**Product**
An unmanned, electric fixed-wing reconnaissance aircraft.

**Who needs it**
- Coast-watch and survey teams who work away from airfields. Each aircraft is ordered singly, about 60 a year, with the customer's own radio fit.

**Mission**
- Carry a 750 g camera looking straight down: body 110 × 100 × 62 mm, lens 62 mm across and 75 mm long, four M4 threads at 84 × 72 mm.
- Fly 45 minutes at 22 m/s.
- Stay controllable at 36 m/s and take 2.5 g turns.
- Run on 44.4 V, drawing up to 2.7 kW.
- Let the radio (50 × 76 × 18 mm, 8 W, with aerial) be changed without opening the body. Provide wiring for a second one.

**Launch and return**
- Use the existing catapult at 5 g. Its carriage has two 12 mm pins, 369 mm apart between middles, and two pads 192 mm behind them, level with the pins' tops.
- Come down in a 100 m clearing behind 15 m trees, in 5 m/s of wind, and fly again the same day.
- End the flight on command, even with the main battery or autopilot dead.

**Limits**
- Take-off mass under 25 kg, the permit limit.
- Span up to 3.1 m.
- With the wings off, fit a van bay 2.8 × 1.3 × 1.2 m.
- Work from −20 to +45 °C, in sun and spray. Float if it comes down at sea.

**Cost and making**
- Airframe material and labour: €3,500 at most, without electronics, batteries, camera or recovery equipment.
- The maker is a light-fabrication workshop. It has no composite lay-up, and no piece can be longer than 2.4 m.

The designer's answer:

## What the brief turns into

My mass budget is 20 kg. Adding up the pieces gives about 23.3 kg, because formed plastic is heavier than laminate and the batteries alone take 3.8 kg. I work the loads out for 23.3 kg.

| Case | Load |
|---|---|
| Turn, 2.5 g | 23.3 × 9.81 × 2.5 / 2 = 286 N per wing |
| Catapult, 5 g | 1,143 N push |
| Parachute opening, 10 g | 2,286 N |
| Touchdown, 24 g | 5,490 N |

The wings have 0.88 m² outside the body and about 1.09 m² with the part across it. At a lift coefficient of 1.3 the aircraft stalls at √(2 × 229 / (1.225 × 1.09 × 1.3)) = 16 m/s.

## Getting down behind the trees

This choice shapes the whole aircraft.

| Question | Chosen | Also weighed | Why it loses |
|---|---|---|---|
| Return | Parachute from the back | Belly landing | At a 1:9 glide, 15 m trees cost 135 m before a slide of 26 m |
| Propeller | At the tail, folding | At the nose | Its wash covers camera window and pitot |
| Tail | Tailplane on a fin | Twin booms | They tie the tail to wings that must come off |
| Outer surface | Formed sheet on ribs and frames | Laminate | No lay-up here, and the airframe has €3,500 |
| Parachute lid | Slides right off | Hinged lid | It stands in the canopy's way |

A parachute in the belly would set the aircraft down on its fin. From the back, four lines on two rails meet over the centre of gravity and hold it level. The front two are 24 mm shorter, as the batteries draw the balance forward.

It sinks at 4.5 m/s onto three push-in foam pads. Stopping in 45 mm takes 4.5² / (2 × 0.045) = 225 m/s², or 24 g with gravity. Each pad has 4,777 mm² and crushes at 0.38 MPa, which gives 1,815 N. It stands 51 mm out of its shoe, so 6 mm remain. This counts on an even pressure down to 45 / 61 = 74% crush, which the foam's measured curve must confirm. Pads are changed by hand.

The propeller reaches 229 mm from an axis 280 mm above the ground. That also leaves 6 mm after the crush, so the motor is braked first and the blades can fold.

## Letting the lid go

The lid's aluminium spine has two slots at 45°, one on a pin and one on a cross bar. A 5 mm latch pin lies 10 mm over a ledge on the spine, and a servo draws it 20 mm. The pilot chute's spring and the seal put about 100 N on the pin. With the guide's reactions, 250 N rub. At a friction of 0.15 that is 38 N, against 2.2 N m / 20 mm = 110 N from the servo at its peak.

A small controller of its own, a separate receiver and a 6.6 V backup battery work the latch. It acts only on ten long pulses in a row, cuts the throttle, and frees the parachute 1.5 s later.

## Wings that slide off

A 32 × 2 mm tube runs through the body and 250 mm into each wing. One M5 screw locks each wing, and an 8 mm pin sets its angle. In a turn the tube sees 286 N × 552 mm / 1,331 mm³ = 119 MPa at the body's side.

Touchdown is worse. I take 2.0 kg of wing at 0.5 m and the 0.7 kg radio pod at 1.19 m. The moment is 24 × 9.81 × 1.83 = 431 N m, or 324 MPa. That is above the yield of 6061-T6 (about 275 MPa) and below that of 7075-T6 (about 500), so joiner and wing spars are 7075.

ASA skins grow more than aluminium. Only the root rib is bonded to the spar, and a spigot slides in the spar's end behind a 3 mm gap.

The radio sits in a pod on the port tip, behind a cap with two screws. The starboard tip holds a parked lead for a second pod, which brings it 12 V, data and video. The camera has only one video output, so a network switch beside the boards shares it between the tips, and the autopilot has a second radio port.

## Body and tail

Two formed shells, 2,230 mm long, close round eight plywood frames. That is within the 2.4 m limit and needs only one joint line. The batteries lie in front, then the camera, then boards under the parachute. Each battery pack holds 24 cells of 5 Ah, 22 mm across, in 135 × 90 × 76 mm, and weighs 1.9 kg. A sealed frame keeps the intake's spray out of these bays. The motor controller lies behind it, in air from an intake on the back.

The tailplane stands out of the wake of the 440 mm wide body. The price is a heavily loaded fin: an estimated 138 N m as the parachute opens. Two frames, 245 mm apart, are tenoned through the fin's root rib. Each carries 563 N, or 1.6 MPa over 360 mm² of glue.

## Moving the surfaces and the propeller

All five control surfaces are one assembly, 565 mm long with an 80 mm chord, so one jig serves 300 a year.

| Drive | Needed | Available |
|---|---|---|
| Each surface, 36 m/s | 0.9 N m (794 Pa × 0.0452 m² × 0.08 m × 0.31) | 0.8 × 25/20 = 1.0 N m continuous, 2.75 peak |
| Motor | 2,700 W / 44.4 V = 61 A | 80 A controller; 61 × 9.55/170 = 3.4 N m |

The outrunner drives the propeller directly and carries it on its own two sealed bearings. At full throw the horn's lever is 25 × cos 25° = 23 mm, so 0.9 N m is only 40 N on the linkage.

## What the pieces are made of

| Family | Material | Process | What it asks of the shape |
|---|---|---|---|
| Shells, hatches, wing and tail skins | ASA | Vacuum forming, routing | Halves that leave the tool |
| Frames, ribs, trays | Plywood | Laser, varnish | Flat, with tabs and slots |
| Fairings, caps, blocks, guides | PA12 | Powder printing | Hollows open, to let the powder out |
| Joiner, wing and tail spars | 7075-T6 | Sawing, drilling, anodising | Plain tube |
| Launch hooks, hatch spine | 6061-T6 | Laser, anodising | Flat plate |
| Bridle rails, parachute box | 5052-H32 | Laser, folding | Open bends |
| Hub, motor plate; tail ring, nut | 6061-T6 | Milling; turning | Few set-ups |
| Webs, floats, crush pads | Foam | Sawing | Cuts that run straight through |

Forming needs only one-sided tools, which 60 sets a year can carry. Motor, blades, servos, controller, batteries, radio, network switch, parachute, hinges and fasteners are bought.

## Wiring, building and service

Main power runs down the port side and signals down the starboard side, through rubber bushes. Wing leads mate by a 12-pole plug as the wing slides home. Hoses join the nose and flank pressure ports to the air data sensor.

Frames, trays and harness become a chassis outside the shell, where hands can reach. It drops into the lower shell, the joiner goes in, and the upper shell closes it. Fin, tailplane, motor and wings follow. The parachute box goes in near the end, over boards that are already plugged in. The front hatch gives access to batteries and camera.

## Check against the brief

The model that follows lacks the changes asked for below: ejector, slider, radio fixing, camera mounts and shorter outer spars. They hold up its release.

| Target | Verdict |
|---|---|
| 45 min at 22 m/s | To be tested: 20 Ah × 44.4 V = 888 Wh; at glide ratio 9 and 60% drive efficiency the motor takes 931 W, and I allow 50 W for the rest. With a tenth in reserve, 888 Wh × 0.9 / 981 W = 49 min. Packs of 16 Ah would give only 40 |
| 36 m/s control | To be tested: 1.0 against 0.9 N m, a thin margin; flutter of wing, tail and surfaces has yet to be worked out |
| 2.5 g | To be tested: tubes at 119 MPa, skins and bonds need a proof load |
| 44.4 V, 2.7 kW | 61 A is within controller and fuse (80 A) and arming plug (90 A); heat in the 4 mm motor leads to be tested |
| Camera | Fit met, with 15 mm under the lens; shock open, as the mounts must change |
| Radio change, second lead | Change open: two screws bare the radio, but it is glued to its tray and needs a fixing that lets go and still carries off its heat. Second lead met: it has power, data and video. The wing plug's 12 poles serve servo (3), power (2), data (3) and video (4); camera, switch and two radios take 10 + 1 + 2 × 8 = 27 W, or 2.3 of the 2.5 A at 12 V |
| Catapult | Pins and pads fit; strength to be tested, hooks beside the throat at 468 N × 15 mm / 158 mm³ + 468 N / 53 mm² = 53 MPa |
| Clearing, same-day flight | To be tested: from 50 m it drifts 56 m. It also lands at up to 5 m/s sideways, for which the pads' hold in their 10 mm sockets must be worked out |
| Stop on command | Missed with the main battery or autopilot dead, as the pilot chute may catch on the tail and the canopy may open too hard; the rest to be tested on the finished board |
| Under 25 kg | To be weighed: about 23.3 kg, plus the ejector |
| Span 3.1 m | Met: 2.77 m over the pod, 2.89 m with the loop of the parked lead |
| Van bay | Met: 2.52 m with blades folded, 1.15 m wide, 1.03 m high |
| −20 to +45 °C, spray | To be tested, once three things are worked out: how near dark ASA comes to softening in the sun, how the shells grow against the plywood chassis, and what the packs give when cold |
| Floats | To be tested, flooded. The two foam floats are 124 mm high; at 100 mm they would lift almost 0.5 kg less, and 20 Ah packs weigh 0.4 kg more than 16 Ah ones |
| €3,500 | Open: not costed; material and hours must be added up before release |

Weak spots, with what each still needs:
- The pilot chute must pass over the high tailplane, so the autopilot pulls up to 17 m/s first, close to the stall. With the main supply or the autopilot dead it cannot, and a chute caught on the tail lets the aircraft fall on people. An ejector, fed by the backup battery and dead without the arming plug, must throw the lid and the pilot chute tied to it over the tailplane at up to 36 m/s, and a slider must slow the canopy: if that pulls 10 g at 17 m/s, it would pull 10 × (36 / 17)² = 45 g at 36. The ejector's room, force and recoil and the slowed opening must be worked out and tested.
- At −20 °C a wing may shrink 1,089 mm × 40 K × 70 × 10⁻⁶ = 3.0 mm, which just closes the gap at its spar's end. The outer spar must be cut shorter to widen it.
- The camera sinks 8 mm on its mounts at a steady 24 g. Rebound could double that to 16 mm, so the camera needs taller mounts with more travel, which also lift the lens further from its window, and then a drop test. The present mounts hold only 12 mm of silicone, so they go solid before the lens meets its window, 15 mm below, but the camera then takes a hard knock.
- One pod puts the balance an estimated 41 mm to port, which the ailerons must trim.

design.py (build123d, millimetres) builds the pieces and their assembly, and ends with product, the parts list, where each made piece names the folder of its shop programs. Part 1 of 4:

FILE: design.py
"""Fixed-wing reconnaissance drone: teardrop body, mid wing, T-tail, electric pusher propeller, parachute recovery."""

import math
from functools import cache
from typing import NamedTuple

from build123d import *


# x runs to port, y aft from the nose, z up from the seam between the two shells.
SEAM_HEIGHT = 280  # above the floor, on the crush pads
BOND = 0.15  # glue line against a skin
ELASTIC_BOND = 0.5  # bead of polyurethane adhesive under the parachute hatch and along the pod's tray, where ASA grows on aluminium
PIP_R = 2  # pips on the cut edges keep that bead's thickness
PIP_INSET = PIP_R + BOND - ELASTIC_BOND
TRIM = 0.1  # comes off a formed piece's edge where it meets its neighbour
SLOT_PLAY = 0.2  # round tabs, and round tubes in plywood
PLY, THIN_PLY, THICK_PLY = 4, 3, 6
PRINT_WALL = 1.6
M3_CLEAR, M4_CLEAR, M5_CLEAR = 3.4, 4.5, 5.5
LOW = (Align.CENTER, Align.CENTER, Align.MIN)
HIGH = (Align.CENTER, Align.CENTER, Align.MAX)

# Body
BODY_ROWS = [  # y, half width, height above the seam, depth below it
    (0, 0, 0, 0),
    (60, 74, 68, 66),
    (330, 168, 176, 154),
    (700, 213, 228, 203),
    (1100, 220, 210, 214),
    (1650, 164, 158, 158),
    (2000, 92, 92, 92),
    (2230, 50, 50, 50),
]
BODY_LENGTH = BODY_ROWS[-1][0]
SHELL = 1.9
SECTIONS, NOSE_FLAT = 32, 0.4
SKIRT = 20  # how far the room inside a skin runs on past its parting
PITOT_D, PITOT_Y, PITOT_Z, PITOT_LENGTH = 4, 1.5, -12, 30  # flush port in the nose
PITOT_BOSS_D, PITOT_BOSS_Y, PITOT_BOSS_WALL = 12, 24, 2  # the boss also laps the seam round the nose
STATIC_AT, STATIC_D = (112, 150), 4  # a static port in each flank
WINDOW_D, PANE_D, PANE, PANE_Z = 80, 90, 2, -191
DRAIN_D, DRAINS_Y = 5, (320, 445, 880, 1080, 1632)  # notches in the frames lead the water to them
OUTLET, OUTLETS = (16, 90), [(x, 1950) for x in (-24, 24)]  # cooling air
SKID_X, SKID_ROOF_Z, SKID_ROOF, SKID_WALL, SKID_GRIP, SKID_FLARE = 85, -219, 3, 3, 10, (8, 60)  # the rear pair stands wide, against the pod's weight
CRUSH_PAD, PAD_CORNER, PAD_SQUEEZE = (64, 80), 20, 0.5  # foam that gives at 0.38 MPa: three stop 4.5 m/s in 45 mm, at 24 g, and are changed by hand

# Hatches lie on one flange, the front one flush and the parachute's slightly proud. Outlines: the port half, as x, y and corner radius.
FRONT_HATCH = [(105, 372, 90), (105, 790, 120), (0, 924, 25)]
CHUTE_HATCH = [(120, 960, 30), (120, 1330, 30)]
FLANGE_X, FLANGE_ROOM = 134, 2
FLANGE_OUTLINE = [(FLANGE_X, 358, 100), (FLANGE_X, 1344, 40)]
HATCH, HATCH_GAP, FLANGE, FLANGE_LAP = 1.3, 1, 1.2, 17
SEAL, SHIM, SHIM_D = 1, 0.5, 8  # foam tape before it is squeezed; the hatch screws clamp on shims
CHUTE_GAP, CHUTE_SEAL, CHUTE_PROUD = 2.5, 2, 0.6  # the parachute hatch is placed by the frames, so its gap and tape take up what the shell strays
HATCH_SCREWS = [(0, 380), (0, 897), *((x, y) for x in (-97, 97) for y in (510, 745))]
NUT_PLATE_D, NUT_PLATE_CROWN, NUT_PLATE_DEPTH, NUT_PLATE_LIFT = 16, 0.2, 8.5, 0.04

# Intake fairing
INTAKE_ROWS = [(1563, 76, 279, 173), (1640, 74, 268, 160), (1715, 63, 240, 146), (1790, 47, 200, 133), (1856, 33, 160, 120)]  # y, half width, top, foot of the arch
MOUTH_WIDTH, MOUTH_HEIGHT, MOUTH_FLOOR, LIP_DEPTH, LIP_R = 135, 93, 177, 11, 3.5
AIR_HOLE, AIR_HOLE_Y = (90, 92), 1685
EARS = [(side * x, y) for x, y in ((73, 1718), (64, 1764), (55, 1808)) for side in (1, -1)]
EAR_D, EAR = 13, 3

# Wing, fin and tailplane share one section: an ellipse to the crest, a parabola to the knee, then a straight wedge.
CREST, KNEE, HALF_THICKNESS = 0.3, 0.55, 0.075  # shares of the chord
WEDGE = 2 * HALF_THICKNESS / (2 - CREST - KNEE)  # slope of the straight part
SKIN = 0.9
NOSE_STRIP, NOSE_LAP = 0.8, 12  # a formed strip backs each leading edge
WEB, WEB_Y, REAR_WEB_Y, OUTER_WEB, WEB_HOLE = 6, -70, 5, 115, 14  # foam webs carry the flat part of the skins; y counts from the hinge line


class Panel(NamedTuple):
    """A tapered surface along x, with its trailing edge on the x axis. Camber shifts thickness from the lower to the upper side."""

    root: float
    tip: float
    root_chord: float
    tip_chord: float
    spar_y: float
    lead_y: float
    spar_z: float = 0
    camber: float = 0

    def chord(self, x):
        return self.root_chord + (self.tip_chord - self.root_chord) * (abs(x) - self.root) / (self.tip - self.root)


WING = Panel(224, 1316, 465, 340, spar_y=-280, lead_y=-185, spar_z=10, camber=0.42)
WING_EDGE_Y, WING_EDGE_Z, WING_SETTING = 1462, -47, 2  # trailing edge, and incidence
PANEL_JOINT = 744  # the outer panel's spar is bonded into the inner one's here
FIN = Panel(46, 650, 440, 260, spar_y=-200, lead_y=-172)
TAILPLANE = Panel(0, 571, 250, 210, spar_y=-170, lead_y=-129)
TAIL_EDGE_Y, TAILPLANE_Z = 2220, 735

SLEEVE, JOINER, OUTER_SPAR, FIN_SPAR, TAIL_SPAR = (35, 1.3), (32, 2), (32, 0.8), (25, 1), (16, 1)  # a wing slides on with 0.4 of play
JOINER_END, OUTER_SPAR_LAP, JOINER_PLUG, JOINER_NOSE = WING.root + 250, 120, (16, 10), (22, 14)  # the plug has two lands on a stem
LOCK_X = JOINER_END - 100  # where joiner and inner spar share the bending evenly
GROWTH, TIP_SPIGOT = 3, 25  # only a wing's root rib and the tail block are bonded to their spars, so the skins grow freely in the sun
TAIL_SPAR_END = TAILPLANE.tip - THIN_PLY - GROWTH
LOCK_BLOCK, LOCK_TOP = (20, 24, 21), 31
FIN_SPAR_FOOT, FIN_SPAR_HEAD = -50, TAILPLANE_Z + 11  # the head stands in the tail block and takes the tailplane's roll
INNER_BAY = (PANEL_JOINT - WING.root - 1.5 * THICK_PLY - 2 * THIN_PLY) / 3
WING_RIBS = [*(WING.root + THICK_PLY + k * INNER_BAY + (k - 1) * THIN_PLY for k in (1, 2)), 863.5, 1194.5]
FIN_RIB, UPPER_FIN_RIB = 176, 523
FIN_TENON, TENON_LEAD_IN, MORTISE_PLAY = 26, 1, 0.4  # the fin frame and the stern frame are tenoned through the fin's root rib
FIN_ROOT_HOLES = [(-332, 44), (-280, 48), (-104, 12)]  # y and diameter: they lighten and drain it, clear of the mortises
LEAD_D = 10  # cable hole in a rib
INCIDENCE_Y, INCIDENCE_Z, INCIDENCE_D, INCIDENCE_DEPTH, INCIDENCE_SLOT = -90, 5, 8, 18, 2
PLUG, PLUG_Z = (18, 9, 12), 10  # wing root connector
ROOT_SPLIT_Y, ROOT_END_Y, ROOT_INSIDE_X = -302, -4, 160  # the root fairing is printed in two lengths; the rear one places joiner, socket and pin
JOINER_HOLE, PLUG_HOLE, KEY_HOLE = 33, 24, 12
TAIL_BOLTS_Y, TAIL_SEAT_Z, TAIL_HEAD_Z, TAIL_BOSS_D, TAIL_BLOCK = (-226, -106), -10, 5, 13, (40, 24)

# All five control surfaces are one assembly. Its origin is on the hinge line, in the plane of the horn
SURFACE_LENGTH, SURFACE_CHORD, SURFACE_SKIN = 565, 80, 0.5
HINGE_GAP, HINGE_SPAR, NOSE_SPAR, BEVEL = 0.8, 8, 15, 5
HINGES_X, HINGE_HOLE = (-245, -80, 80, 245), 4.8
AILERON_X, ELEVATOR_X, RUDDER_Z = 1031, 285.5, 354.5  # middles
HORN, HORN_THICK, ARM, LINK, LINK_PIN = 25, 2, 20, 56, 2
CLEVIS_LENGTH, CLEVIS_D, ROD_LENGTH = 20, 6, 32
SEGMENT = (SURFACE_LENGTH - HORN_THICK) / 2
SERVO_CASE, SERVO_AXIS, SERVO_TOP, LUG = (35, 30, 12), 8, 4, 2  # the axis lies 8 from the front, the case ends 4 short of the arm
SERVO_Y, SERVO_Z = -LINK, ARM - HORN
SERVO_BAY_Y = SERVO_Y - SERVO_AXIS + SERVO_CASE[1] / 2
SERVO_BAY, SERVO_RAIL, SERVO_TAB = 90, 2.5, 8
LUG_X, LUG_Y, POST_X, POST_Y, PILOT = 12, 19, 33, 21, 1.8
COVER, COVER_WALL, COVER_GAP = (84, 54, 5), 1.2, 0.5

# Pod, along the wing's y
POD_D, POD_WALL, POD_NOSE_D = 120, 1.5, 126
POD_Y = (-462, -347, 58, 118)  # nose, the tube's two ends, tail
POD_X = WING.tip + THICK_PLY + 2 + POD_D / 2
POD_SCREWS_Y, POD_BOSS_D, POD_SPIGOT = (-235, -135), 11, 14
POD_HEAD_X = POD_X - POD_D / 2 + 3
POD_CAP_SCREWS, POD_SLITS = (150, 210), 6  # degrees from the top; slits let a spigot give to the tube's bore
PARKING_Y, PARKING_D = WING.lead_y + 16, 8  # holds the end of the lead for a second pod
POD_TRAY_Z, POD_TRAY_LENGTH, POD_TRAY_Y, POD_TRAY = -28, 120, -20, 1.5  # the radio's heat sink, just inside the tail cap
POD_TRAY_PIPS = 80
SCOOP, SCOOP_Y, POD_VENT_D, POD_VENT_R = (30, 8), (30, 78), 10, 22  # cooling air enters under the nose and leaves by the tail


class Frame(NamedTuple):
    y: float
    thick: float
    ring: float
    bond: float = BOND  # less where the body's taper opens the glue line

    @property
    def back(self):
        return self.y + self.thick

    @property
    def middle(self):
        return self.y + self.thick / 2


# Frames and trays
NOSE_FRAME, BAY_FRAME = Frame(346, PLY, 20), Frame(660, PLY, 22)
HOOK_FRAME, SPAR_FRAME, REAR_FRAME = Frame(962, THICK_PLY, 36), Frame(1215, THICK_PLY, 36), Frame(1360, PLY, 24)
DUCT_FRAME, FIN_FRAME, STERN_FRAME = Frame(1620, THIN_PLY, 20), Frame(1830, PLY, 20), Frame(2075, PLY, 20, 0.05)
DECK_Z, SHELF_Z, LOW_SHELF_Z = -120, 30, -46  # undersides
DECK_TOP, SHELF_TOP = DECK_Z + PLY, SHELF_Z + PLY
DECK_BEAM, SHELF_BEAM, LOW_BEAM, BEARER_BEAM = (-132, -78), (18, FIN.root), (-58, -30), (-10, 22)
TAB_X, FRONT_TAB, REAR_TAB = 28, 14, 26  # two tabs in front, one behind; twice that on the wide trays
WALL_X, WALL_Z, WALL_TABS_Z, WALL_TAB = 78, (-131, -80), (-119, -93), 14  # two walls carry the battery tray: 12 MPa at 24 g
TENONS_Y, TENON = (368, 441, 520, 620), 24
CAMERA_WALL_X, CAMERA_WALL_Z, CAMERA_TENONS_Y = 110, (-138, -105), (697, 770, 816, 915)  # two more carry the camera tray, so the lens stays off its window at touchdown
STRIP_Y, STRIP, STRIP_LAP = (26, 2218), 1, 16
CHEEK_X, CHEEK_Z, CHEEK_TAB = 186, (-66, 12), 30
BEARER_X, BEARER_Z, BEARER = 76, 3, (20, 9)
LANE_X, LANE_Z, DUCT_LANE_X, DUCT_LANE_Z, GROMMET_HOLE = 135, -98, 85, 40, 20  # power runs to port, signals to starboard

# Catapult. On each side a 12 mm pin of the carriage pushes in the throat and holds the nose down, and a pad bears under the heel.
HOOK_THICK, HOOK_BOLTS_Y, HOOK_BOLT_Z, HOOK_TOP, HOOK_WAIST = 3, (990, 1025, 1160, 1195), -68, -56, -76
HOOK_Y, HEEL_Y, THROAT_AT, THROAT, HOOK_LIP = (976, 1022), (1176, 1208), (1000, -142), 12.5, 10
HOOK_X, HEEL_Z = CHEEK_X - HOOK_THICK, THROAT_AT[1] + THROAT / 2

# Bridle. Four legs from two rails, 576 mm long in front and 600 behind, meet over the centre of gravity, so the aircraft comes down level.
RAIL_X, RAIL, RAIL_DEPTH, RAIL_Z, RAIL_BEND = 91, 3, 26, (166, 143), 4
RAIL_FOOT, RAIL_BOLT_X, RAIL_BOLTS = (24, 36), 80, 18
BRIDLE_EYES, EYE_R, BRIDLE_D = ((995, 184), (1290, 165)), 8, 5
SHACKLE_D, SHACKLE_WIDTH, SHACKLE_LEG = 4, 8, 12
CROSS_BAR_AT, CROSS_BAR_D, CROSS_BAR_THREAD = (1244, 158), 10, 12

# Equipment
FLOAT, FLOAT_X = (165, 124, 60), 48  # with the webs and pads 4.5 l of foam: the flooded aircraft displaces more than it weighs
BATTERY, BATTERIES_Y, BATTERY_PAD, STRAP = (135, 90, 76), (396, 487), 3, (25, 1.2)
BATTERY_STOP = (120, 15, 15)  # takes the launch; the nose frame takes the landing
CAMERA, LENS, CAMERA_Y, CAMERA_FEET, CAMERA_MOUNTS, CAMERA_PLATE = (110, 100, 62), (62, 75), 745, (84, 72), (132, 96), (150, 120, 2)
BUFFER = 15  # the camera swings at 27 Hz on its mounts and the autopilot at 37, under the propeller's 67 to 117
WELL_AT, WELL_X, WELL_D, WELL_FLANGE = (880, -95), 182, 40, 64  # the arming plug goes into the port flank, ahead of the wing
SOCKET, SOCKET_DEPTH, SOCKET_BACK, SOCKET_SCREWS, PLUG_GRIP = (12, 22), 10, 20, 34, 40
SERVICE_AT, SERVICE = (-92, 830), (16, 20, 10)
FUSE_AT, FUSE_SCREWS = (30, 850), 62
CONTROLLER_Y, CONTROLLER, CONTROLLER_SCREWS, PHASE_HOLE_Y = 1710, (52, 90, 28), 64, 1792
BOX_Y, BOX, BOX_SHEET, BOX_BEND, BOX_HEM, BOX_SCREWS_Y = 1130, (176, 200, 120), 0.5, 1, 5, 120
BOX_Z = BEARER_Z + BEARER[1]
REGULATOR_AT, RECEIVER_AT, SATELLITE_AT, RADIO_Y = (62, 1182), (-92, 1180), (-40, 610), -10
SWITCH, SWITCH_AT = (40, 40, 12), (86, 1128)  # shares the camera's one video output between the wing tips
BACKUP, BACKUP_AT, LINE_FUSE, LINE_FUSE_AT = (38, 70, 20), (-65, 885), (14, 32, 16), (62, 925)


class Board(NamedTuple):
    at: tuple
    size: tuple
    holes: tuple
    hole: float
    lift: float
    sockets: dict  # where each connector's first pin lies


BOARD = 1.6
BACKUP_PITCH = 3.96  # the backup battery's plug is a JST VH
POWER_BOARD = Board((50, 1045), (104, 84), (94, 74), 3.2, 10, {"battery": (44, 6), "regulator": (44, -20), "camera": (-46, -24), "port pod": (-46, -11), "starboard pod": (-46, 2), "autopilot": (-46, 22), "reserve": (-30, 35), "switch": (30, 35)})
SERVO_PLUGS = ("latch", "receiver", "throttle", "starboard aileron", "rudder", "starboard elevator", "port elevator", "port aileron")
SERVO_BOARD = Board((0, 1125), (110, 60), (100, 50), 3.2, 10, {"regulator": (32, -18), "backup": (-41, -24), "reserve": (-9, -24), "signals": (-4, 25), **{name: (11 * k - 41, 8) for k, name in enumerate(SERVO_PLUGS)}})
AUTOPILOT_BOARD = Board((-60, 1050), (80, 70), (66, 56), 4.3, BUFFER, {"power": (35, -10), "signals": (-10, 30), "radio": (35, 8), "satellite": (-22, -30), "airspeed": (-6, -30), "camera": (10, -30), "receiver": (-35, -10), "service": (-35, 8), "second radio": (12, 30)})

# Parachute latch. The hatch runs on two slanted slots, and the latch pin lies over a ledge of its spine; once that is drawn, it flies off.
LATCH_Z, LATCH_D, LATCH_EYE_Y, LATCH_TIP_Y, LATCH_SWING = 188, 5, 952, 1002, 30
LATCH_TRAVEL = 2 * ARM * math.sin(math.radians(LATCH_SWING))
LATCH_RISE = ARM * (1 - math.cos(math.radians(LATCH_SWING)))
LATCH_SERVO_Y = LATCH_EYE_Y - LATCH_TRAVEL / 2 - math.sqrt(LINK**2 - LATCH_RISE**2)
LATCH_BOLT_X, LATCH_BOLT_Z, GUIDE_D, GUIDE_END_Y = 20, 182, 12, 990
SPINE, SPINE_Y, SPINE_Z, SLOT_ANGLE, HATCH_FLIGHT = 2, (985, 1295), 176, 45, 150
FORK_PIN_AT, FORK_PIN_D, FORK = (1005, 170), 4, 10
BOWS_Y, BOW = (1040, 1140, 1240), (196, 11.5)
SPINE_PIPS_Y, BOW_PIP_X = (1010, 1270), 30

# Drive
RING_LENGTH, RING_BORE, RING_PCD = 10, 76, 86
MOTOR_D, MOTOR_LENGTH, MOTOR_PCD, SHAFT_D, SHAFT_FLAT, COLLAR = 63, 60, 30, 10, 4.5, 66  # four M4 on 30: the usual face of a 63 mm outrunner; it stands behind the plate, in free air
MOTOR_PLATE, MOTOR_PILOT, MOTOR_BORE, VENT_R, VENT_WIDTH, VENT_ARC = 4, 1.5, 18, 28, 12, 44
HUB, HUB_CORNER, HUB_FLOOR, HUB_SLOT, SLOT_CORNER, BLADE_PIN_R, BLADE_HOLE, BLADE_ROOT = (66, 20, 26), 5, 8, 8.2, 3.2, 24, 4.1, 6
BLADE_PLAY, RELIEF_D, RELIEF_INSET = 0.3, 4, 1.2  # the slots take a square-edged 8 mm root of R6
BLADE_PIN_Z, SLOT_END = HUB_FLOOR + BLADE_ROOT + BLADE_PLAY, BLADE_PIN_R - BLADE_ROOT - BLADE_PLAY
BLADE_RANGE = [-round(math.degrees(BLADE_PLAY / (HUB[0] / 2 - BLADE_PIN_R)), 1), 90 + round(math.degrees(BLADE_PLAY / (HUB[2] - BLADE_PIN_Z)), 1)]
BLADE_ROWS = [(14, 11, 7, 90), (38, 24, 6, 46), (72, 38, 4.6, 29), (112, 42, 3.6, 21), (158, 33, 2.5, 16), (190, 20, 1.6, 14), (205, 7, 1, 13)]  # from the pin, chord, thickness, pitch angle
SPINNER_D, SPINNER_LENGTH, SPINNER_NOSE, SPINNER_THREAD, SPINNER_DEPTH, TOMMY_Z, TOMMY_D = 22, 34, 12, 8, 19, 25, 3

AIRFRAME = Pos(0, 0, SEAM_HEIGHT)
WING_SEAT = Pos(0, WING_EDGE_Y, WING_EDGE_Z) * Rot(-WING_SETTING, 0, 0)
FIN_SEAT = Pos(0, TAIL_EDGE_Y, 0) * Rot(0, -90, 0)
TAIL_SEAT = Pos(0, TAIL_EDGE_Y, TAILPLANE_Z)
BODY_LINES = Edge.make_spline([Vector(row[1:]) for row in BODY_ROWS], parameters=[math.sqrt(row[0]) for row in BODY_ROWS])


# ---- Shapes that many pieces share


def plate(outline, thickness, both=False):
    with BuildPart() as part:
        with BuildSketch():
            add(outline)
        extrude(amount=thickness, both=both)
    return part.part


def prism(outline):
    return plate(outline, 400, both=True)


def rounded(size, radius, *places):
    with BuildSketch() as outline:
        with Locations(*places):
            RectangleRounded(*size, radius)
    return outline.sketch


def filleted(points):
    """A polygon from x, y and corner radius."""
    with BuildSketch() as outline:
        Polygon(*[point[:2] for point in points], align=None)
        for x, y, radius in points:
            if radius:
                fillet(outline.vertices().sort_by_distance((x, y, 0))[0], radius)
    return outline.sketch


def corners(size, middle=(0, 0)):
    return [(middle[0] + x * size[0] / 2, middle[1] + y * size[1] / 2) for x in (1, -1) for y in (1, -1)]


def mirrored(part):
    with BuildPart() as other:
        mirror(part, Plane.YZ)
    return other.part


def quarter(start, corner, end):
    """Control points of a quarter ellipse from start to end."""
    return [Vector(point) + (Vector(corner) - Vector(point)) * pull for point, pull in ((start, 0), (start, 0.5523), (end, 0.5523), (end, 0))]


def across(y):
    """The plane of a frame: sketch x is x, sketch y is z, and it faces the nose."""
    return Plane.XZ.offset(-y)


# ---- The body's surface


@cache
def girth(y, depth=0.0):
    """Half width, height and depth of the body at y, on the surface that lies depth under the outside."""
    lines, sizes = BODY_LINES.geom_adaptor(), []
    for step in range(-40, 41):
        angle = math.radians(step * 2.2)
        point = lines.Value(math.sqrt(max(y + depth * math.sin(angle), 0)))
        sizes.append([size - depth * math.cos(angle) for size in point.Coord()])
    return tuple((min if depth > 0 else max)(column) for column in zip(*sizes))


def body_z(x, y, depth=0.0, side=1):
    half_width, height, below = girth(y, depth)
    return side * (height if side > 0 else below) * math.sqrt(1 - (x / half_width) ** 2)


def on_body(x, y, depth=0.0, side=1):
    """The place depth under the body's back (1) or belly (-1) at x, y, with z along the outward normal."""
    slope_x = body_z(x + 0.5, y, side=side) - body_z(x - 0.5, y, side=side)
    slope_y = body_z(x, y + 0.5, side=side) - body_z(x, y - 0.5, side=side)
    return Plane((x, y, body_z(x, y, side=side)), x_dir=(1, 0, slope_x), z_dir=(-side * slope_x, -side * slope_y, side)).offset(-depth).location


def arch(half_width, height, skirt=0, foot=0):
    """Half an ellipse over its foot line, or under it if height is negative; a skirt carries it on past that line, widening."""
    side = math.copysign(1, height)
    with BuildSketch() as section:
        with BuildLine():
            for way in (1, -1):
                Bezier(*quarter((way * half_width, foot), (way * half_width, height), (0, height)))
            if skirt:
                wide = half_width + skirt / 10
                Polyline((-half_width, foot), (-wide, foot - side * skirt), (wide, foot - side * skirt), (half_width, foot))
            else:
                Line((-half_width, foot), (half_width, foot))
        make_face()
    return section.sketch


def oval(half_width, height, below):
    with BuildSketch() as section:
        with BuildLine():
            for x, z in ((half_width, height), (-half_width, height), (-half_width, -below), (half_width, -below)):
                Bezier(*quarter((x, 0), (x, z), (0, z)))
        make_face()
    return section.sketch


def body_stations(depth, past):
    return [depth + NOSE_FLAT + (BODY_LENGTH + past - depth - NOSE_FLAT) * math.sin(k / (SECTIONS - 1) * math.pi / 2) ** 3.2 for k in range(SECTIONS)]


@cache
def body(side, depth=0.0, skirt=0, past=0, foot=0):
    """The upper (1) or lower (-1) half of the body, or all of it (0), depth under its outside."""
    with BuildPart() as solid:
        for y in body_stations(depth, past):
            half_width, height, below = girth(y, depth)
            with BuildSketch(across(y)):
                add(arch(half_width, height if side > 0 else -below, skirt, side * (foot - skirt / 200)) if side else oval(half_width, height, below))
        loft()
    return solid.part


def body_room(side, depth):
    return body(side, depth, SKIRT, 5)


def flank(depth, past=0):
    """The body's side with z outward, made even about the seam so that one strip serves both sides."""
    with BuildPart() as solid:
        for y in body_stations(depth, past):
            half_width, *heights = girth(y, depth)
            with BuildSketch(across(y)):
                add(arch(min(heights), half_width))
        loft()
    return solid.part


def hatch_outline(half, grow=0.0):
    with BuildSketch() as outline:
        add(filleted(half + [(-x, y, radius) for x, y, radius in reversed(half) if x]))
        if grow:
            offset(amount=grow)
    return outline.sketch


def body_patch(outline, depth, wall, holes=(), hole=M4_CLEAR):
    """A wall of the back's shape inside an outline, depth under the outside."""
    with BuildPart() as patch:
        add(body(1, depth))
        add(prism(outline), mode=Mode.INTERSECT)
        add(body_room(1, depth + wall), mode=Mode.SUBTRACT)
        if holes:
            with Locations(*[on_body(x, y) for x, y in holes]):
                Cylinder(hole / 2, 12, mode=Mode.SUBTRACT)
    return patch.part


# ---- The wing section


def aerofoil_points(panel, x, side, grow, end):
    """Nose, corner, crest, corner, knee and end of one side of the section at x, as y and z; grow counts from the skin's inside."""
    chord, share = panel.chord(x) - SKIN, 1 + side * panel.camber
    nose, top = -chord - grow, side * (HALF_THICKNESS * chord * share + grow)
    knee, tail = [(y, side * (grow - y * WEDGE * share)) for y in (chord * (KNEE - 1), end)]
    return (nose, 0), (nose, top), (chord * (CREST - 1), top), (chord * ((CREST + KNEE) / 2 - 1), top), knee, tail


def half_depth(panel, x, y):
    """Half the room between the skins at x, y."""
    chord = panel.chord(x) - SKIN
    along = 1 + y / chord
    if along < CREST:
        return HALF_THICKNESS * chord * math.sqrt(max(1 - (1 - along / CREST) ** 2, 0))
    if along < KNEE:
        return chord * (HALF_THICKNESS - WEDGE * (along - CREST) ** 2 / (KNEE - CREST) / 2)
    return -y * WEDGE


def mean_line(panel, x, y):
    return y, panel.camber * half_depth(panel, x, y)


def aerofoil_side(panel, x, side, grow, end):
    nose, nose_corner, crest, rear_corner, knee, tail = aerofoil_points(panel, x, side, grow, end)
    with BuildLine() as line:
        Bezier(*quarter(nose, nose_corner, crest))
        Bezier(crest, rear_corner, knee)
        Line(knee, tail)
    return line.edges()


def half_aerofoil(panel, x, side, grow, end, skirt=0):
    nose, *_, tail = aerofoil_points(panel, x, side, grow, end)
    with BuildSketch() as section:
        with BuildLine():
            add(aerofoil_side(panel, x, side, grow, end))
            if skirt:
                Polyline(tail, (end + skirt / 2, -side * skirt), (nose[0] - skirt / 5, -side * skirt), nose)
            else:
                Polyline(tail, (end, 0), nose)
        make_face()
    return section.sketch


def aerofoil(panel, x, grow, end):
    with BuildSketch() as section:
        with BuildLine():
            for side in (1, -1):
                add(aerofoil_side(panel, x, side, grow, end))
            Line(*(aerofoil_points(panel, x, side, grow, end)[-1] for side in (1, -1)))
        make_face()
    return section.sketch


def spanwise(section, start, stop):
    """The straight loft along x from section(start) to section(stop), with a kink where it crosses the middle."""
    with BuildPart() as solid:
        for x in (start, 0, stop) if start < 0 < stop else (start, stop):
            with BuildSketch(Plane.YZ.offset(x)):
                add(section(x))
        loft(ruled=True)
    return solid.part


def hinge_tilt(panel):
    return math.degrees(math.atan(WEDGE * (1 + panel.camber)) - math.atan(WEDGE * (1 - panel.camber))) / 2


def hinge_line(panel, middle):
    """A control surface's origin in its panel."""
    return Pos(middle, 0, 0) * Rot(-hinge_tilt(panel), 0, 0) * Pos(0, -SURFACE_CHORD, 0)


HINGED_END = -SURFACE_CHORD - HINGE_GAP
SPAR_AXIS = WING_SEAT * Pos(0, WING.spar_y, WING.spar_z)
PLUG_AXIS = WING_SEAT * Pos(0, WING.lead_y, PLUG_Z)


# ---- Body shells, hatches and fairings


def fin_slot():
    with BuildSketch() as slot:
        with Locations(Pos(0, TAIL_EDGE_Y) * Rot(0, 0, 90)):
            add(aerofoil(FIN, FIN.root, SKIN + 1, HINGED_END + 3))
        fillet(slot.vertices().group_by(Axis.Y)[-1], 3)
    return slot.sketch


def upper_openings():
    return [hatch_outline(FRONT_HATCH), hatch_outline(CHUTE_HATCH), rounded(AIR_HOLE, 20, (0, AIR_HOLE_Y)), fin_slot()]


def lower_openings():
    with BuildSketch() as window:
        with Locations((0, CAMERA_Y)):
            Circle(WINDOW_D / 2)
    hooks = [rounded((HOOK_THICK + 5, end - start + 6), 3, (hand * (HOOK_X + HOOK_THICK / 2), (start + end) / 2)) for hand in (1, -1) for start, end in (HOOK_Y, HEEL_Y)]
    return [window.sketch, *(rounded(OUTLET, 7, at) for at in OUTLETS), *hooks]


def static_ports():
    return [on_body(hand * STATIC_AT[0], STATIC_AT[1], -BOND / 2, -1) for hand in (1, -1)]


def half_shell(side):
    with BuildPart() as shell:
        add(body(side, past=-TRIM, foot=TRIM))
        add(body_room(side, SHELL), mode=Mode.SUBTRACT)
    return shell.part


def make_upper_shell():
    with BuildPart() as shell:
        add(half_shell(1))
        add([prism(opening) for opening in upper_openings()], mode=Mode.SUBTRACT)
        with Locations(*[on_body(x, y) for x, y in EARS]):
            Cylinder(M4_CLEAR / 2, 12, mode=Mode.SUBTRACT)
    return shell.part


def make_lower_shell():
    with BuildPart() as shell:
        add(half_shell(-1))
        add([prism(opening) for opening in lower_openings()], mode=Mode.SUBTRACT)
        with Locations(*[(0, y) for y in DRAINS_Y]):
            Cylinder(DRAIN_D / 2, 600, mode=Mode.SUBTRACT)
        for axis, d in ((SPAR_AXIS, JOINER_HOLE), (PLUG_AXIS, PLUG_HOLE)):
            with Locations(axis):
                Cylinder(d / 2, 600, rotation=(0, 90, 0), mode=Mode.SUBTRACT)
        with Locations((0, 0, PITOT_Z)):
            Cylinder(PITOT_D / 2 + 0.05, 30, rotation=(90, 0, 0), mode=Mode.SUBTRACT)
        with Locations(*static_ports()):
            Cylinder(STATIC_D / 2 + 0.05, 12, mode=Mode.SUBTRACT)
        with BuildSketch(Plane.YZ):
            with Locations(WELL_AT):
                Circle(WELL_D / 2)
        extrude(amount=300, mode=Mode.SUBTRACT)
    return shell.part


def flange_outline():
    with BuildSketch() as outline:
        add(hatch_outline(FLANGE_OUTLINE))
        for half in (FRONT_HATCH, CHUTE_HATCH):
            add(hatch_outline(half, -FLANGE_LAP), mode=Mode.SUBTRACT)
    return outline.sketch


def make_hatch_flange():
    return body_patch(flange_outline(), SHELL + BOND, FLANGE, HATCH_SCREWS)


def make_front_hatch():
    return body_patch(hatch_outline(FRONT_HATCH, -HATCH_GAP), 0, HATCH, HATCH_SCREWS)


def make_chute_hatch():
    return body_patch(hatch_outline(CHUTE_HATCH, -CHUTE_GAP), -CHUTE_PROUD, HATCH)


def hatch_seal(half, edge, width, thick, holes=()):
    with BuildSketch() as tape:
        add(hatch_outline(half, -edge))
        add(hatch_outline(half, -edge - width), mode=Mode.SUBTRACT)
    return body_patch(tape.sketch, SHELL + BOND - thick, thick, holes, SHIM_D + 0.4)


def make_front_seal():
    return hatch_seal(FRONT_HATCH, 3, 14, SEAL, HATCH_SCREWS)


def make_chute_seal():
    """Narrow and soft: it adds some 30 N to what the latch holds."""
    return hatch_seal(CHUTE_HATCH, 7, 6, CHUTE_SEAL)


def make_hatch_shim():
    with BuildPart() as shim:
        Cylinder(SHIM_D / 2, SHIM, align=LOW)
        Hole(M4_CLEAR / 2)
    return shim.part


def hood(wall):
    with BuildPart() as solid:
        for y, half_width, top, foot in INTAKE_ROWS:
            with BuildSketch(across(y)):
                add(arch(half_width - wall, top - 1.2 * wall, 40 + wall, foot))
        loft()
    return solid.part


def make_intake_fairing():
    (lip_y, half_width, top, foot), end_y = INTAKE_ROWS[0], INTAKE_ROWS[-1][0]
    with BuildPart() as inside:
        add(hood(PRINT_WALL))
        split(bisect_by=across(lip_y + LIP_DEPTH), keep=Keep.BOTTOM)
        split(bisect_by=across(end_y - 3), keep=Keep.TOP)
    with BuildPart() as fairing:
        add(hood(0))
        for angle in (0, 0.5, 1):  # the rounded lip
            with BuildSketch(across(lip_y - LIP_R * math.sin(angle))):
                add(arch(half_width - LIP_R * (1 - math.cos(angle)), top - LIP_R * (1 - math.cos(angle)), 40, foot))
        loft()
        with BuildSketch(across(lip_y + LIP_DEPTH + 1)) as mouth:
            add(arch(MOUTH_WIDTH / 2, MOUTH_FLOOR + MOUTH_HEIGHT, foot=MOUTH_FLOOR))
            fillet(mouth.vertices().group_by(Axis.Y)[0], 6)
        extrude(amount=2 * LIP_DEPTH, mode=Mode.SUBTRACT)
        fillet(fairing.faces().sort_by(Axis.Y)[0].inner_wires()[0].edges(), LIP_R - 1)
        for x, y in EARS:
            with BuildSketch(Plane(on_body(x, y, 2))):
                with Locations((-math.copysign(6, x), 0)):
                    SlotCenterToCenter(12, EAR_D)
                with Locations((0, 0)):
                    Circle(M4_CLEAR / 2, mode=Mode.SUBTRACT)
            extrude(amount=2 + EAR)
        add(inside.part, mode=Mode.SUBTRACT)
        add(body(1, -BOND), mode=Mode.SUBTRACT)
        add(FIN_SEAT * spanwise(lambda x: aerofoil(FIN, x, SKIN + 1, 0), FIN.root, FIN.tip), mode=Mode.SUBTRACT)
    return fairing.part


def root_fairing(keep):
    """Closes the gap between the round body and the wing's flat root."""
    with BuildPart() as pocket:
        with BuildSketch(Plane.YZ.offset(ROOT_INSIDE_X)):
            add(aerofoil(WING, WING.root, SKIN - PRINT_WALL, -25))
            with Locations((WING.spar_y, WING.spar_z)):
                Circle(JOINER[0] / 2 + 3, mode=Mode.SUBTRACT)
            with Locations((INCIDENCE_Y, INCIDENCE_Z)):
                Rectangle(INCIDENCE_D + 6, 60, mode=Mode.SUBTRACT)
            with Locations((ROOT_SPLIT_Y, 0)):
                Rectangle(2 * PRINT_WALL, 120, mode=Mode.SUBTRACT)
        extrude(amount=WING.root - ROOT_INSIDE_X - 2.5)
    with BuildPart() as fairing:
        with BuildSketch(Plane.YZ.offset(ROOT_INSIDE_X)):
            add(aerofoil(WING, WING.root, SKIN, ROOT_END_Y))
            with Locations((WING.spar_y, WING.spar_z)):
                Circle(JOINER[0] / 2 + 0.15, mode=Mode.SUBTRACT)
            with Locations((INCIDENCE_Y, INCIDENCE_Z)):
                Circle(INCIDENCE_D / 2 + 0.15, mode=Mode.SUBTRACT)
            with Locations((WING.lead_y, PLUG_Z)):
                Rectangle(PLUG[0] + 0.3, PLUG[1] + 0.3, mode=Mode.SUBTRACT)
        extrude(amount=WING.root - ROOT_INSIDE_X)
        add(pocket.part, mode=Mode.SUBTRACT)
        split(bisect_by=across(ROOT_SPLIT_Y), keep=keep)
        add(WING_SEAT.inverse() * body(0, -BOND), mode=Mode.SUBTRACT)
    return fairing.part


@cache
def make_port_root_nose():
    return root_fairing(Keep.TOP)


@cache
def make_port_root_tail():
    return root_fairing(Keep.BOTTOM)


def make_starboard_root_nose():
    return mirrored(make_port_root_nose())


def make_starboard_root_tail():
    return mirrored(make_port_root_tail())


def skid(x, station):
    """A ribbed shoe under a frame, open toward the belly, with a socket for its crush pad."""
    width, length = CRUSH_PAD
    with BuildPart() as shoe:
        for wall, start, mode in ((SKID_WALL, -SKID_GRIP, Mode.ADD), (0, SKID_ROOF, Mode.SUBTRACT)):
            for z in (SKID_ROOF_Z + start, -160):
                flare = (z - SKID_ROOF_Z + SKID_GRIP) / 70
                with BuildSketch(Plane.XY.offset(z)):
                    with Locations((x, station.middle)):
                        RectangleRounded(width + 2 * wall + flare * SKID_FLARE[0], length + 2 * wall + flare * SKID_FLARE[1], PAD_CORNER + wall)
            loft(mode=mode)
            if mode is Mode.ADD:
                outside = shoe.part
        with Locations((x, station.middle, SKID_ROOF_Z)):
            Box(2 * width, station.thick, 58, align=LOW)
            with GridLocations(width / 3, 0, 2, 1):
                Box(SKID_WALL, 2 * length, 58, align=LOW)
        add(outside, mode=Mode.INTERSECT)
        with BuildSketch(Plane.XY.offset(SKID_ROOF_Z)):
            add(rounded((width - PAD_SQUEEZE, length - PAD_SQUEEZE), PAD_CORNER, (x, station.middle)))
        extrude(amount=-SKID_GRIP, mode=Mode.SUBTRACT)
        chamfer(shoe.faces().sort_by(Axis.Z)[0].inner_wires()[0].edges(), 0.8)
        add(body(-1, -BOND), mode=Mode.SUBTRACT)
    return shoe.part


def make_front_skid():
    return skid(0, HOOK_FRAME)


@cache
def make_port_skid():
    return skid(SKID_X, SPAR_FRAME)


def make_starboard_skid():
    return mirrored(make_port_skid())


def make_crush_pad():
    return plate(rounded(CRUSH_PAD, PAD_CORNER, (0, 0)), SEAM_HEIGHT + SKID_ROOF_Z)


def make_pitot_boss():
    with BuildPart() as boss:
        with BuildSketch(across(PITOT_BOSS_Y)):
            with Locations((0, PITOT_Z / 4)):
                Rectangle(120, 2 * STRIP_LAP)
        extrude(amount=PITOT_BOSS_Y)
        add(body(0, SHELL + PITOT_BOSS_WALL), mode=Mode.SUBTRACT)
        with Locations(across(PITOT_BOSS_Y).location * Pos(0, PITOT_Z)):
            Cylinder(PITOT_BOSS_D / 2, PITOT_BOSS_Y, align=LOW)
            Cylinder(PITOT_D / 2 + 0.1, PITOT_BOSS_Y, align=LOW, mode=Mode.SUBTRACT)
        add(body(0, SHELL + BOND), mode=Mode.INTERSECT)
    return boss.part


SOCKET_X = WELL_X - SOCKET_DEPTH


def make_arming_well():
    """Holds the socket with its mouth in sight, just under the skin."""
    with BuildPart() as well:
        with Locations(Plane.YZ.offset(SOCKET_X - 6).location * Pos(*WELL_AT)):
            Cylinder(WELL_FLANGE / 2, 60, align=LOW)
        add(body(-1, SHELL + BOND + PRINT_WALL), mode=Mode.SUBTRACT)
        with Locations(Plane.YZ.offset(SOCKET_X).location * Pos(*WELL_AT)):
            Cylinder(WELL_D / 2 + 2, 60, align=LOW)
            Box(SOCKET[1] + 0.4, SOCKET[0] + 0.4, 2 * SOCKET_DEPTH + 2, mode=Mode.SUBTRACT)
            with GridLocations(SOCKET_SCREWS, 0, 2, 1):
                Cylinder(1.15, SOCKET_DEPTH - 1.5, align=LOW, mode=Mode.SUBTRACT)
            with Locations((0, 0, SOCKET_DEPTH)):
                Cylinder(WELL_D / 2, 60, align=LOW, mode=Mode.SUBTRACT)
        add(body(-1, SHELL + BOND), mode=Mode.INTERSECT)
    return well.part


def make_window_ring():
    with BuildPart() as ring:
        with Locations((0, CAMERA_Y, PANE_Z + PANE)):
            Cylinder(PANE_D / 2 + 4, 30, align=HIGH)
            CounterBoreHole(WINDOW_D / 2, PANE_D / 2 + 0.5, PANE)
        add(body(-1, SHELL + BOND), mode=Mode.INTERSECT)
    return ring.part


def make_window_pane():
    with BuildPart() as pane:
        Cylinder(PANE_D / 2, PANE, align=LOW)
    return pane.part


# ---- Frames, trays and strips


def frame_sizes(station, depth):
    return [min(pair) for pair in zip(girth(station.y, depth), girth(station.back, depth))]


def tabs(scale, front):
    """Middle and width of the tabs at one end of a tray."""
    return [(side * TAB_X * scale, FRONT_TAB * scale) for side in (1, -1)] if front else [(0, REAR_TAB * scale)]


def tray_slots(z, scale, *ends):
    return [(x, z + PLY / 2, width, PLY) for front in ends for x, width in tabs(scale, front)]


def both_sides(x, *rest):
    return [(x, *rest), (-x, *rest)]


FRONT, REAR = True, False  # the end of a tray that enters a frame
GROMMET_HOLES = both_sides(LANE_X, LANE_Z, GROMMET_HOLE)
CHEEK_SLOTS = both_sides(CHEEK_X + THICK_PLY / 2, sum(CHEEK_Z) / 2, THICK_PLY, CHEEK_TAB)
BEARER_SLOTS = both_sides(BEARER_X, BEARER_Z + BEARER[1] / 2, *BEARER)
WALL_SLOTS = [slot for z in WALL_TABS_Z for slot in both_sides(WALL_X + PLY / 2, z, PLY, WALL_TAB)]
CAMERA_WALL_SLOTS = both_sides(CAMERA_WALL_X + PLY / 2, WALL_TABS_Z[0], PLY, WALL_TAB)
RAIL_HOLES = [[hole for side in (1, -1) for hole in both_sides(RAIL_BOLT_X, z + side * RAIL_BOLTS / 2, M5_CLEAR)] for z in RAIL_Z]
CROWNS = [(z - RAIL_DEPTH, 240) for z in RAIL_Z]


def frame(station, beams, slots, holes=(), pads=(), gap=None, tenon=0, under_flange=False, notch=True):
    """A ring with cross beams (z from, to), pads (x, z, width, height), slots for tabs, and perhaps a gap (half width, floor) through its top, with a tenon on that floor."""
    sizes = frame_sizes(station, SHELL + station.bond)
    with BuildSketch() as openings:
        add(oval(*(size - station.ring for size in sizes)))
        for x, z, width, height in [*pads, *((0, (low + high) / 2, 500, high - low) for low, high in beams)]:
            with Locations((x, z)):
                Rectangle(width, height, mode=Mode.SUBTRACT)
    with BuildSketch() as relief:
        Rectangle(2 * (FLANGE_X + FLANGE_ROOM), 300, align=(Align.CENTER, Align.MIN))
        add(oval(*frame_sizes(station, SHELL + FLANGE + 2 * BOND)), mode=Mode.SUBTRACT)
    half_width, *heights = frame_sizes(station, SHELL + STRIP + BOND + station.bond)
    with BuildSketch() as seam:
        Rectangle(500, 2 * (STRIP_LAP + SLOT_PLAY))
        add(oval(half_width, min(heights), min(heights)), mode=Mode.SUBTRACT)
    with BuildPart() as ring:
        with BuildSketch():
            add(oval(*sizes))
            add(seam.sketch, mode=Mode.SUBTRACT)
            for opening in openings.faces().filter_by(lambda face: face.area > 900):
                add(opening, mode=Mode.SUBTRACT)
            if under_flange:
                add(relief.sketch, mode=Mode.SUBTRACT)
            if gap:
                with Locations((0, gap[1])):
                    Rectangle(2 * gap[0], 300, align=(Align.CENTER, Align.MIN), mode=Mode.SUBTRACT)
            if tenon:
                with Locations((0, gap[1] + THICK_PLY)):
                    Rectangle(tenon, THICK_PLY, align=(Align.CENTER, Align.MAX))
                    Trapezoid(tenon, TENON_LEAD_IN, 45, align=(Align.CENTER, Align.MIN))
            for x, z, width, height in slots:
                with Locations((x, z)):
                    Rectangle(width + SLOT_PLAY, height + SLOT_PLAY, mode=Mode.SUBTRACT)
            for x, z, d in [*holes, *[(0, -sizes[2], 12)] * notch]:  # the notch lets water run to the drains
                with Locations((x, z)):
                    Circle(d / 2, mode=Mode.SUBTRACT)
        extrude(amount=station.thick)
    return ring.part


def make_nose_frame():
    return frame(NOSE_FRAME, [(DECK_BEAM[0], DECK_Z + 16), (-14, 14)], tray_slots(DECK_Z, 2, FRONT) + WALL_SLOTS, pads=both_sides(WALL_X + 22, WALL_Z[1] - 14, 72, 36))


def make_bay_frame():
    return frame(BAY_FRAME, [DECK_BEAM], tray_slots(DECK_Z, 2, FRONT, REAR) + WALL_SLOTS + CAMERA_WALL_SLOTS, GROMMET_HOLES, under_flange=True)


def make_hook_frame():
    holes = [*GROMMET_HOLES, (0, LATCH_Z, GUIDE_D + 0.8), *both_sides(LATCH_BOLT_X, LATCH_BOLT_Z, M4_CLEAR), *RAIL_HOLES[0]]
    slots = tray_slots(DECK_Z, 2, FRONT, REAR) + CAMERA_WALL_SLOTS + CHEEK_SLOTS + BEARER_SLOTS
    return frame(HOOK_FRAME, [DECK_BEAM, BEARER_BEAM, CROWNS[0]], slots, holes, [(0, -160, 40, 70)], under_flange=True)


def make_spar_frame():
    slots = tray_slots(DECK_Z, 2, REAR) + CHEEK_SLOTS
    return frame(SPAR_FRAME, [DECK_BEAM, (BEARER_Z - 26, BEARER_Z)], slots, GROMMET_HOLES, both_sides(SKID_X, -150, 40, 60), gap=(FLANGE_X + FLANGE_ROOM, BEARER_Z))


def make_rear_frame():
    return frame(REAR_FRAME, [DECK_BEAM, CROWNS[1]], [], GROMMET_HOLES + RAIL_HOLES[1])

def make_duct_frame():
    """A closed wall, once its two cable bushes are filled with sealant: cooling air and spray stay behind it."""
    return frame(DUCT_FRAME, [(-136, 136)], tray_slots(SHELF_Z, 1, FRONT), both_sides(DUCT_LANE_X, DUCT_LANE_Z, GROMMET_HOLE), notch=False)


def make_fin_frame():
    return frame(FIN_FRAME, [SHELF_BEAM, LOW_BEAM], tray_slots(SHELF_Z, 1, FRONT, REAR) + tray_slots(LOW_SHELF_Z, 1, FRONT), gap=(28, FIN.root), tenon=FIN_TENON)


def make_stern_frame():
    return frame(STERN_FRAME, [SHELF_BEAM, LOW_BEAM], tray_slots(SHELF_Z, 1, REAR) + tray_slots(LOW_SHELF_Z, 1, REAR), gap=(24, FIN.root), tenon=FIN_TENON)


def tray(front, rear, width, scale, holes=(), windows=(), tenons=()):
    """A tray between two frames, with holes (x, y, d), windows (x, y, width, length) and tenons at its sides. It starts at the front frame's back."""
    with BuildPart() as deck:
        with BuildSketch():
            Rectangle(width, rear.y - front.back, align=(Align.CENTER, Align.MIN))
            with Locations((0, -front.back)):
                for station, end in ((front, FRONT), (rear, REAR)):
                    for x, tab in tabs(scale, end):
                        with Locations((x, station.y)):
                            Rectangle(tab, station.thick, align=(Align.CENTER, Align.MIN))
                for y in tenons:
                    with Locations((0, y)):
                        Rectangle(width + 2 * PLY, TENON)
                for x, y, d in holes:
                    with Locations((x, y)):
                        Circle(d / 2, mode=Mode.SUBTRACT)
                for x, y, *size in windows:
                    with Locations((x, y)):
                        RectangleRounded(*size, min(size) / 20, mode=Mode.SUBTRACT)
        extrude(amount=PLY)
    return deck.part


def board_holes(board):
    return corners(board.holes, board.at)


FUSE_HOLES = [(FUSE_AT[0] + side * FUSE_SCREWS / 2, FUSE_AT[1]) for side in (1, -1)]
CONTROLLER_HOLES = both_sides(CONTROLLER_SCREWS / 2, CONTROLLER_Y)
STANDOFFS = board_holes(POWER_BOARD) + board_holes(SERVO_BOARD)


def strap_slots(size, x, y):
    return [(x + side * (size[0] + PLY) / 2, y, PLY, STRAP[0] + 2) for side in (1, -1)]


def make_battery_tray():
    slots = [slot for y in BATTERIES_Y for slot in strap_slots(BATTERY, 0, y)]
    return tray(NOSE_FRAME, BAY_FRAME, 2 * WALL_X, 2, [(0, y, 64) for y in BATTERIES_Y], [*slots, (30, SATELLITE_AT[1] - 6, 64, 80)], TENONS_Y)


def tray_wall(front, rear, edges_z, tabs_z, tenons_y):
    """Stands along a tray's side, with tabs into two frames and slots for the tray's tenons."""
    with BuildPart() as wall:
        with BuildSketch():
            with Locations(((front.back + rear.y) / 2, sum(edges_z) / 2)):
                Rectangle(rear.y - front.back, edges_z[1] - edges_z[0])
            with Locations(*[((front.y + rear.back) / 2, z) for z in tabs_z]):
                Rectangle(rear.back - front.y, WALL_TAB)
            with Locations(*[(y, DECK_Z + PLY / 2) for y in tenons_y]):
                Rectangle(TENON + SLOT_PLAY, PLY + SLOT_PLAY, mode=Mode.SUBTRACT)
        extrude(amount=PLY)
    return wall.part


def make_battery_wall():
    return tray_wall(NOSE_FRAME, BAY_FRAME, WALL_Z, WALL_TABS_Z, TENONS_Y)


def make_camera_wall():
    return tray_wall(BAY_FRAME, HOOK_FRAME, CAMERA_WALL_Z, WALL_TABS_Z[:1], CAMERA_TENONS_Y)


def make_camera_tray():
    holes = [(0, CAMERA_Y, LENS[0] + 16), *((*at, M4_CLEAR) for at in corners(CAMERA_MOUNTS, (0, CAMERA_Y))), *((*at, M3_CLEAR) for at in FUSE_HOLES), (10, 915, 56)]
    return tray(BAY_FRAME, HOOK_FRAME, 2 * CAMERA_WALL_X, 2, holes, strap_slots(BACKUP, *BACKUP_AT), CAMERA_TENONS_Y)


def make_avionics_tray():
    holes = [*((*at, M3_CLEAR) for at in STANDOFFS), *((*at, M4_CLEAR) for at in board_holes(AUTOPILOT_BOARD)), (*POWER_BOARD.at, 60), (*AUTOPILOT_BOARD.at, 44)]
    return tray(HOOK_FRAME, SPAR_FRAME, 232, 2, holes, [(*SERVO_BOARD.at, 80, 36), (-24, RECEIVER_AT[1], 84, 40)])


def make_controller_tray():
    return tray(DUCT_FRAME, FIN_FRAME, 90, 1, [*((*at, M4_CLEAR) for at in CONTROLLER_HOLES), (0, CONTROLLER_Y, 40)], [(0, PHASE_HOLE_Y, 40, 44)])


def make_fin_shelf():
    holes = [(0, TAIL_EDGE_Y + FIN.spar_y, FIN_SPAR[0] + SLOT_PLAY), (0, TAIL_EDGE_Y + FIN.lead_y, LEAD_D), (0, 1885, 46), (0, 1950, 46)]
    return tray(FIN_FRAME, STERN_FRAME, 76, 1, holes)


def make_seam_strip():
    """Of the shells' own sheet, so that it grows with them; it laps both."""
    with BuildPart() as band:
        with Locations((0, sum(STRIP_Y) / 2, 25)):
            Box(2 * STRIP_LAP, STRIP_Y[1] - STRIP_Y[0], 220, align=LOW)
        add(flank(SHELL + BOND), mode=Mode.INTERSECT)
        add(flank(SHELL + BOND + STRIP), mode=Mode.SUBTRACT)
        with Locations(*both_sides(SPAR_AXIS.position.Z, SPAR_AXIS.position.Y)):
            Cylinder(JOINER_HOLE / 2, 600, mode=Mode.SUBTRACT)
    return band.part


def make_wing_cheek():
    """Carries the joiner and a launch hook between the hook frame and the spar frame; a fillet of adhesive seals its foot to the shell."""
    start, stop = HOOK_FRAME.back, SPAR_FRAME.y
    foot = [(y, body_z(CHEEK_X + THICK_PLY, y, SHELL + BOND, -1)) for y in (start + (stop - start) * k / 4 for k in range(5))]
    with BuildPart() as cheek:
        with BuildSketch():
            with BuildLine():
                Spline(*foot)
                Polyline(foot[-1], (stop, CHEEK_Z[1]), (start, CHEEK_Z[1]), foot[0])
            make_face()
            with Locations(((start + stop) / 2, sum(CHEEK_Z) / 2)):
                Rectangle(SPAR_FRAME.back - HOOK_FRAME.y, CHEEK_TAB)
                with Locations((-22, 0)):
                    SlotOverall(140, 44, mode=Mode.SUBTRACT)
            with Locations((SPAR_AXIS.position.Y, SPAR_AXIS.position.Z)):
                Circle((JOINER[0] + SLOT_PLAY) / 2, mode=Mode.SUBTRACT)
            with Locations(*[(y, HOOK_BOLT_Z) for y in HOOK_BOLTS_Y]):
                Circle(M5_CLEAR / 2, mode=Mode.SUBTRACT)
        extrude(amount=THICK_PLY)
    return cheek.part


BOX_SCREWS = corners((2 * BEARER_X, BOX_SCREWS_Y))


def make_bearer():
    with BuildPart() as bearer:
        with Locations((0, (HOOK_FRAME.y + SPAR_FRAME.back) / 2 - BOX_Y)):
            Box(BEARER[0], SPAR_FRAME.back - HOOK_FRAME.y, BEARER[1])
        with GridLocations(0, BOX_SCREWS_Y, 1, 2):
            Hole(M4_CLEAR / 2)
    return bearer.part


def make_battery_stop():
    with BuildPart() as batten:
        Box(*BATTERY_STOP, align=LOW)
    return batten.part


def make_float():
    with BuildPart() as block:
        Box(*FLOAT, align=LOW)
    return block.part


def make_launch_hook():
    """In the body's side view. The throat opens aft and the heel is level with its roof, so the aircraft runs off the braking carriage."""
    lip_y, foot_z, shoulder = THROAT_AT[0] + HOOK_LIP, HEEL_Z - THROAT - HOOK_LIP, HOOK_WAIST - 24
    points = [  # y, z, radius
        (HOOK_Y[0], HOOK_TOP, 6), (HOOK_Y[0], foot_z, 14), (lip_y, foot_z, 4), (lip_y, HEEL_Z, 0), (HOOK_Y[1], HEEL_Z, 4), (HOOK_Y[1], shoulder, 10), (HOOK_Y[1] + 24, HOOK_WAIST, 10),
        (HEEL_Y[0] - 32, HOOK_WAIST, 10), (HEEL_Y[0], shoulder, 10), (HEEL_Y[0], HEEL_Z, 10), (HEEL_Y[1], HEEL_Z, 4), (HEEL_Y[1], HOOK_TOP, 6),
    ]
    with BuildPart() as hook:
        with BuildSketch():
            add(filleted(points))
            with Locations((THROAT_AT[0] + HOOK_LIP, THROAT_AT[1])):
                SlotCenterToCenter(2 * HOOK_LIP, THROAT, mode=Mode.SUBTRACT)
            with Locations(*[(y, HOOK_BOLT_Z) for y in HOOK_BOLTS_Y]):
                Circle(M5_CLEAR / 2, mode=Mode.SUBTRACT)
        extrude(amount=HOOK_THICK)
    return hook.part


def rail_outline():
    """The side view, with an eye for each shackle and a boss for the cross bar."""
    start, stop = HOOK_FRAME.back, REAR_FRAME.y
    steps = [(start, RAIL_Z[0], RAIL_FOOT[1]), (start + 12, RAIL_Z[0], RAIL_FOOT[1]), (start + 30, RAIL_Z[0] - 1, RAIL_DEPTH), (stop - 30, RAIL_Z[1] + 1, RAIL_DEPTH), (stop - 12, RAIL_Z[1], RAIL_FOOT[1]), (stop, RAIL_Z[1], RAIL_FOOT[1])]
    with BuildSketch() as outline:
        Polygon(*((y, z - depth / 2) for y, z, depth in steps), *((y, z + depth / 2) for y, z, depth in reversed(steps)), align=None)
        for at, d in (*((eye, M4_CLEAR) for eye in BRIDLE_EYES), (CROSS_BAR_AT, M5_CLEAR)):
            with Locations(at):
                Circle(EYE_R)
                Polygon((-2 * EYE_R, -2 * EYE_R), (2 * EYE_R, -2 * EYE_R), (0.8 * EYE_R, EYE_R / 2), (-0.8 * EYE_R, EYE_R / 2), align=None)
                Circle(d / 2, mode=Mode.SUBTRACT)
    return outline.sketch


@cache
def make_port_bridle_rail():
    """Its two feet are folded inward and bolted through the crowns of the hook frame and the rear frame."""
    length, middle = REAR_FRAME.y - HOOK_FRAME.back, (HOOK_FRAME.back + REAR_FRAME.y) / 2
    with BuildPart() as rail:
        with BuildSketch():
            with Locations((RAIL_X + RAIL, middle)):
                RectangleRounded(3 * RAIL_FOOT[0], length, RAIL_BEND + RAIL, align=(Align.MAX, Align.CENTER))
                with Locations((-RAIL, 0)):
                    RectangleRounded(2 * RAIL_FOOT[0], length - 2 * RAIL, RAIL_BEND, align=(Align.MAX, Align.CENTER), mode=Mode.SUBTRACT)
                Rectangle(2 * RAIL_FOOT[0], 2 * length, mode=Mode.INTERSECT)
        extrude(amount=240)
        with BuildSketch(Plane.YZ):
            add(rail_outline())
        extrude(amount=2 * RAIL_X, mode=Mode.INTERSECT)
        for y, holes in zip((HOOK_FRAME.back, REAR_FRAME.y), RAIL_HOLES):
            with Locations(*[(x, y, z) for x, z, _ in holes if x > 0]):
                Cylinder(M5_CLEAR / 2, 3 * RAIL, rotation=(90, 0, 0), mode=Mode.SUBTRACT)
    return rail.part


def make_starboard_bridle_rail():
    return mirrored(make_port_bridle_rail())


def make_cross_bar():
    """Keeps the rails apart, and guides the rear of the parachute hatch."""
    with BuildPart() as bar:
        Cylinder(CROSS_BAR_D / 2, 2 * RAIL_X)
        for turn in (0, 180):
            with Locations(Rot(turn, 0, 0) * Pos(0, 0, RAIL_X)):
                Hole(2.5, CROSS_BAR_THREAD)  # tapped M5
                Hole(2.1, CROSS_BAR_THREAD + 4)
    return bar.part


BOX_CORNER = 3  # open between the folded walls, as a drain


def make_chute_box():
    """Each wall is hemmed outward, so the pack meets no cut edge."""
    width, length, height = BOX
    with BuildPart() as box:
        for plane, across_size, along_size in ((Plane.XZ, width, length), (Plane.YZ, length, width)):
            with BuildSketch(plane):
                RectangleRounded(across_size, 3 * height, BOX_BEND + BOX_SHEET, align=(Align.CENTER, Align.MIN))
                with Locations((0, BOX_SHEET)):
                    RectangleRounded(across_size - 2 * BOX_SHEET, 2 * height, BOX_BEND, align=(Align.CENTER, Align.MIN), mode=Mode.SUBTRACT)
                Rectangle(2 * across_size, 2 * height, mode=Mode.INTERSECT)
                with BuildLine():
                    for side in (1, -1):
                        bow = CenterArc((side * (across_size / 2 + BOX_SHEET), height), 1.5 * BOX_SHEET, 90 + 90 * side, -180 * side)
                        Line(bow @ 1, bow @ 1 - (0, BOX_HEM))
                trace(line_width=BOX_SHEET)
            extrude(amount=along_size / 2 - BOX_CORNER, both=True)
        with Locations(*BOX_SCREWS):
            Hole(M4_CLEAR / 2)
    return box.part


def make_camera_plate():
    with BuildPart() as mount:
        with BuildSketch():
            RectangleRounded(*CAMERA_PLATE[:2], 9)
            Circle(LENS[0] / 2 + 2, mode=Mode.SUBTRACT)
            with Locations(*corners(CAMERA_FEET), *corners(CAMERA_MOUNTS)):
                Circle(M4_CLEAR / 2, mode=Mode.SUBTRACT)
        extrude(amount=CAMERA_PLATE[2])
    return mount.part


def make_battery_pad():
    return plate(rounded((BATTERY[0] - 4, BATTERY[1] - 4), 6, (0, 0)), BATTERY_PAD)
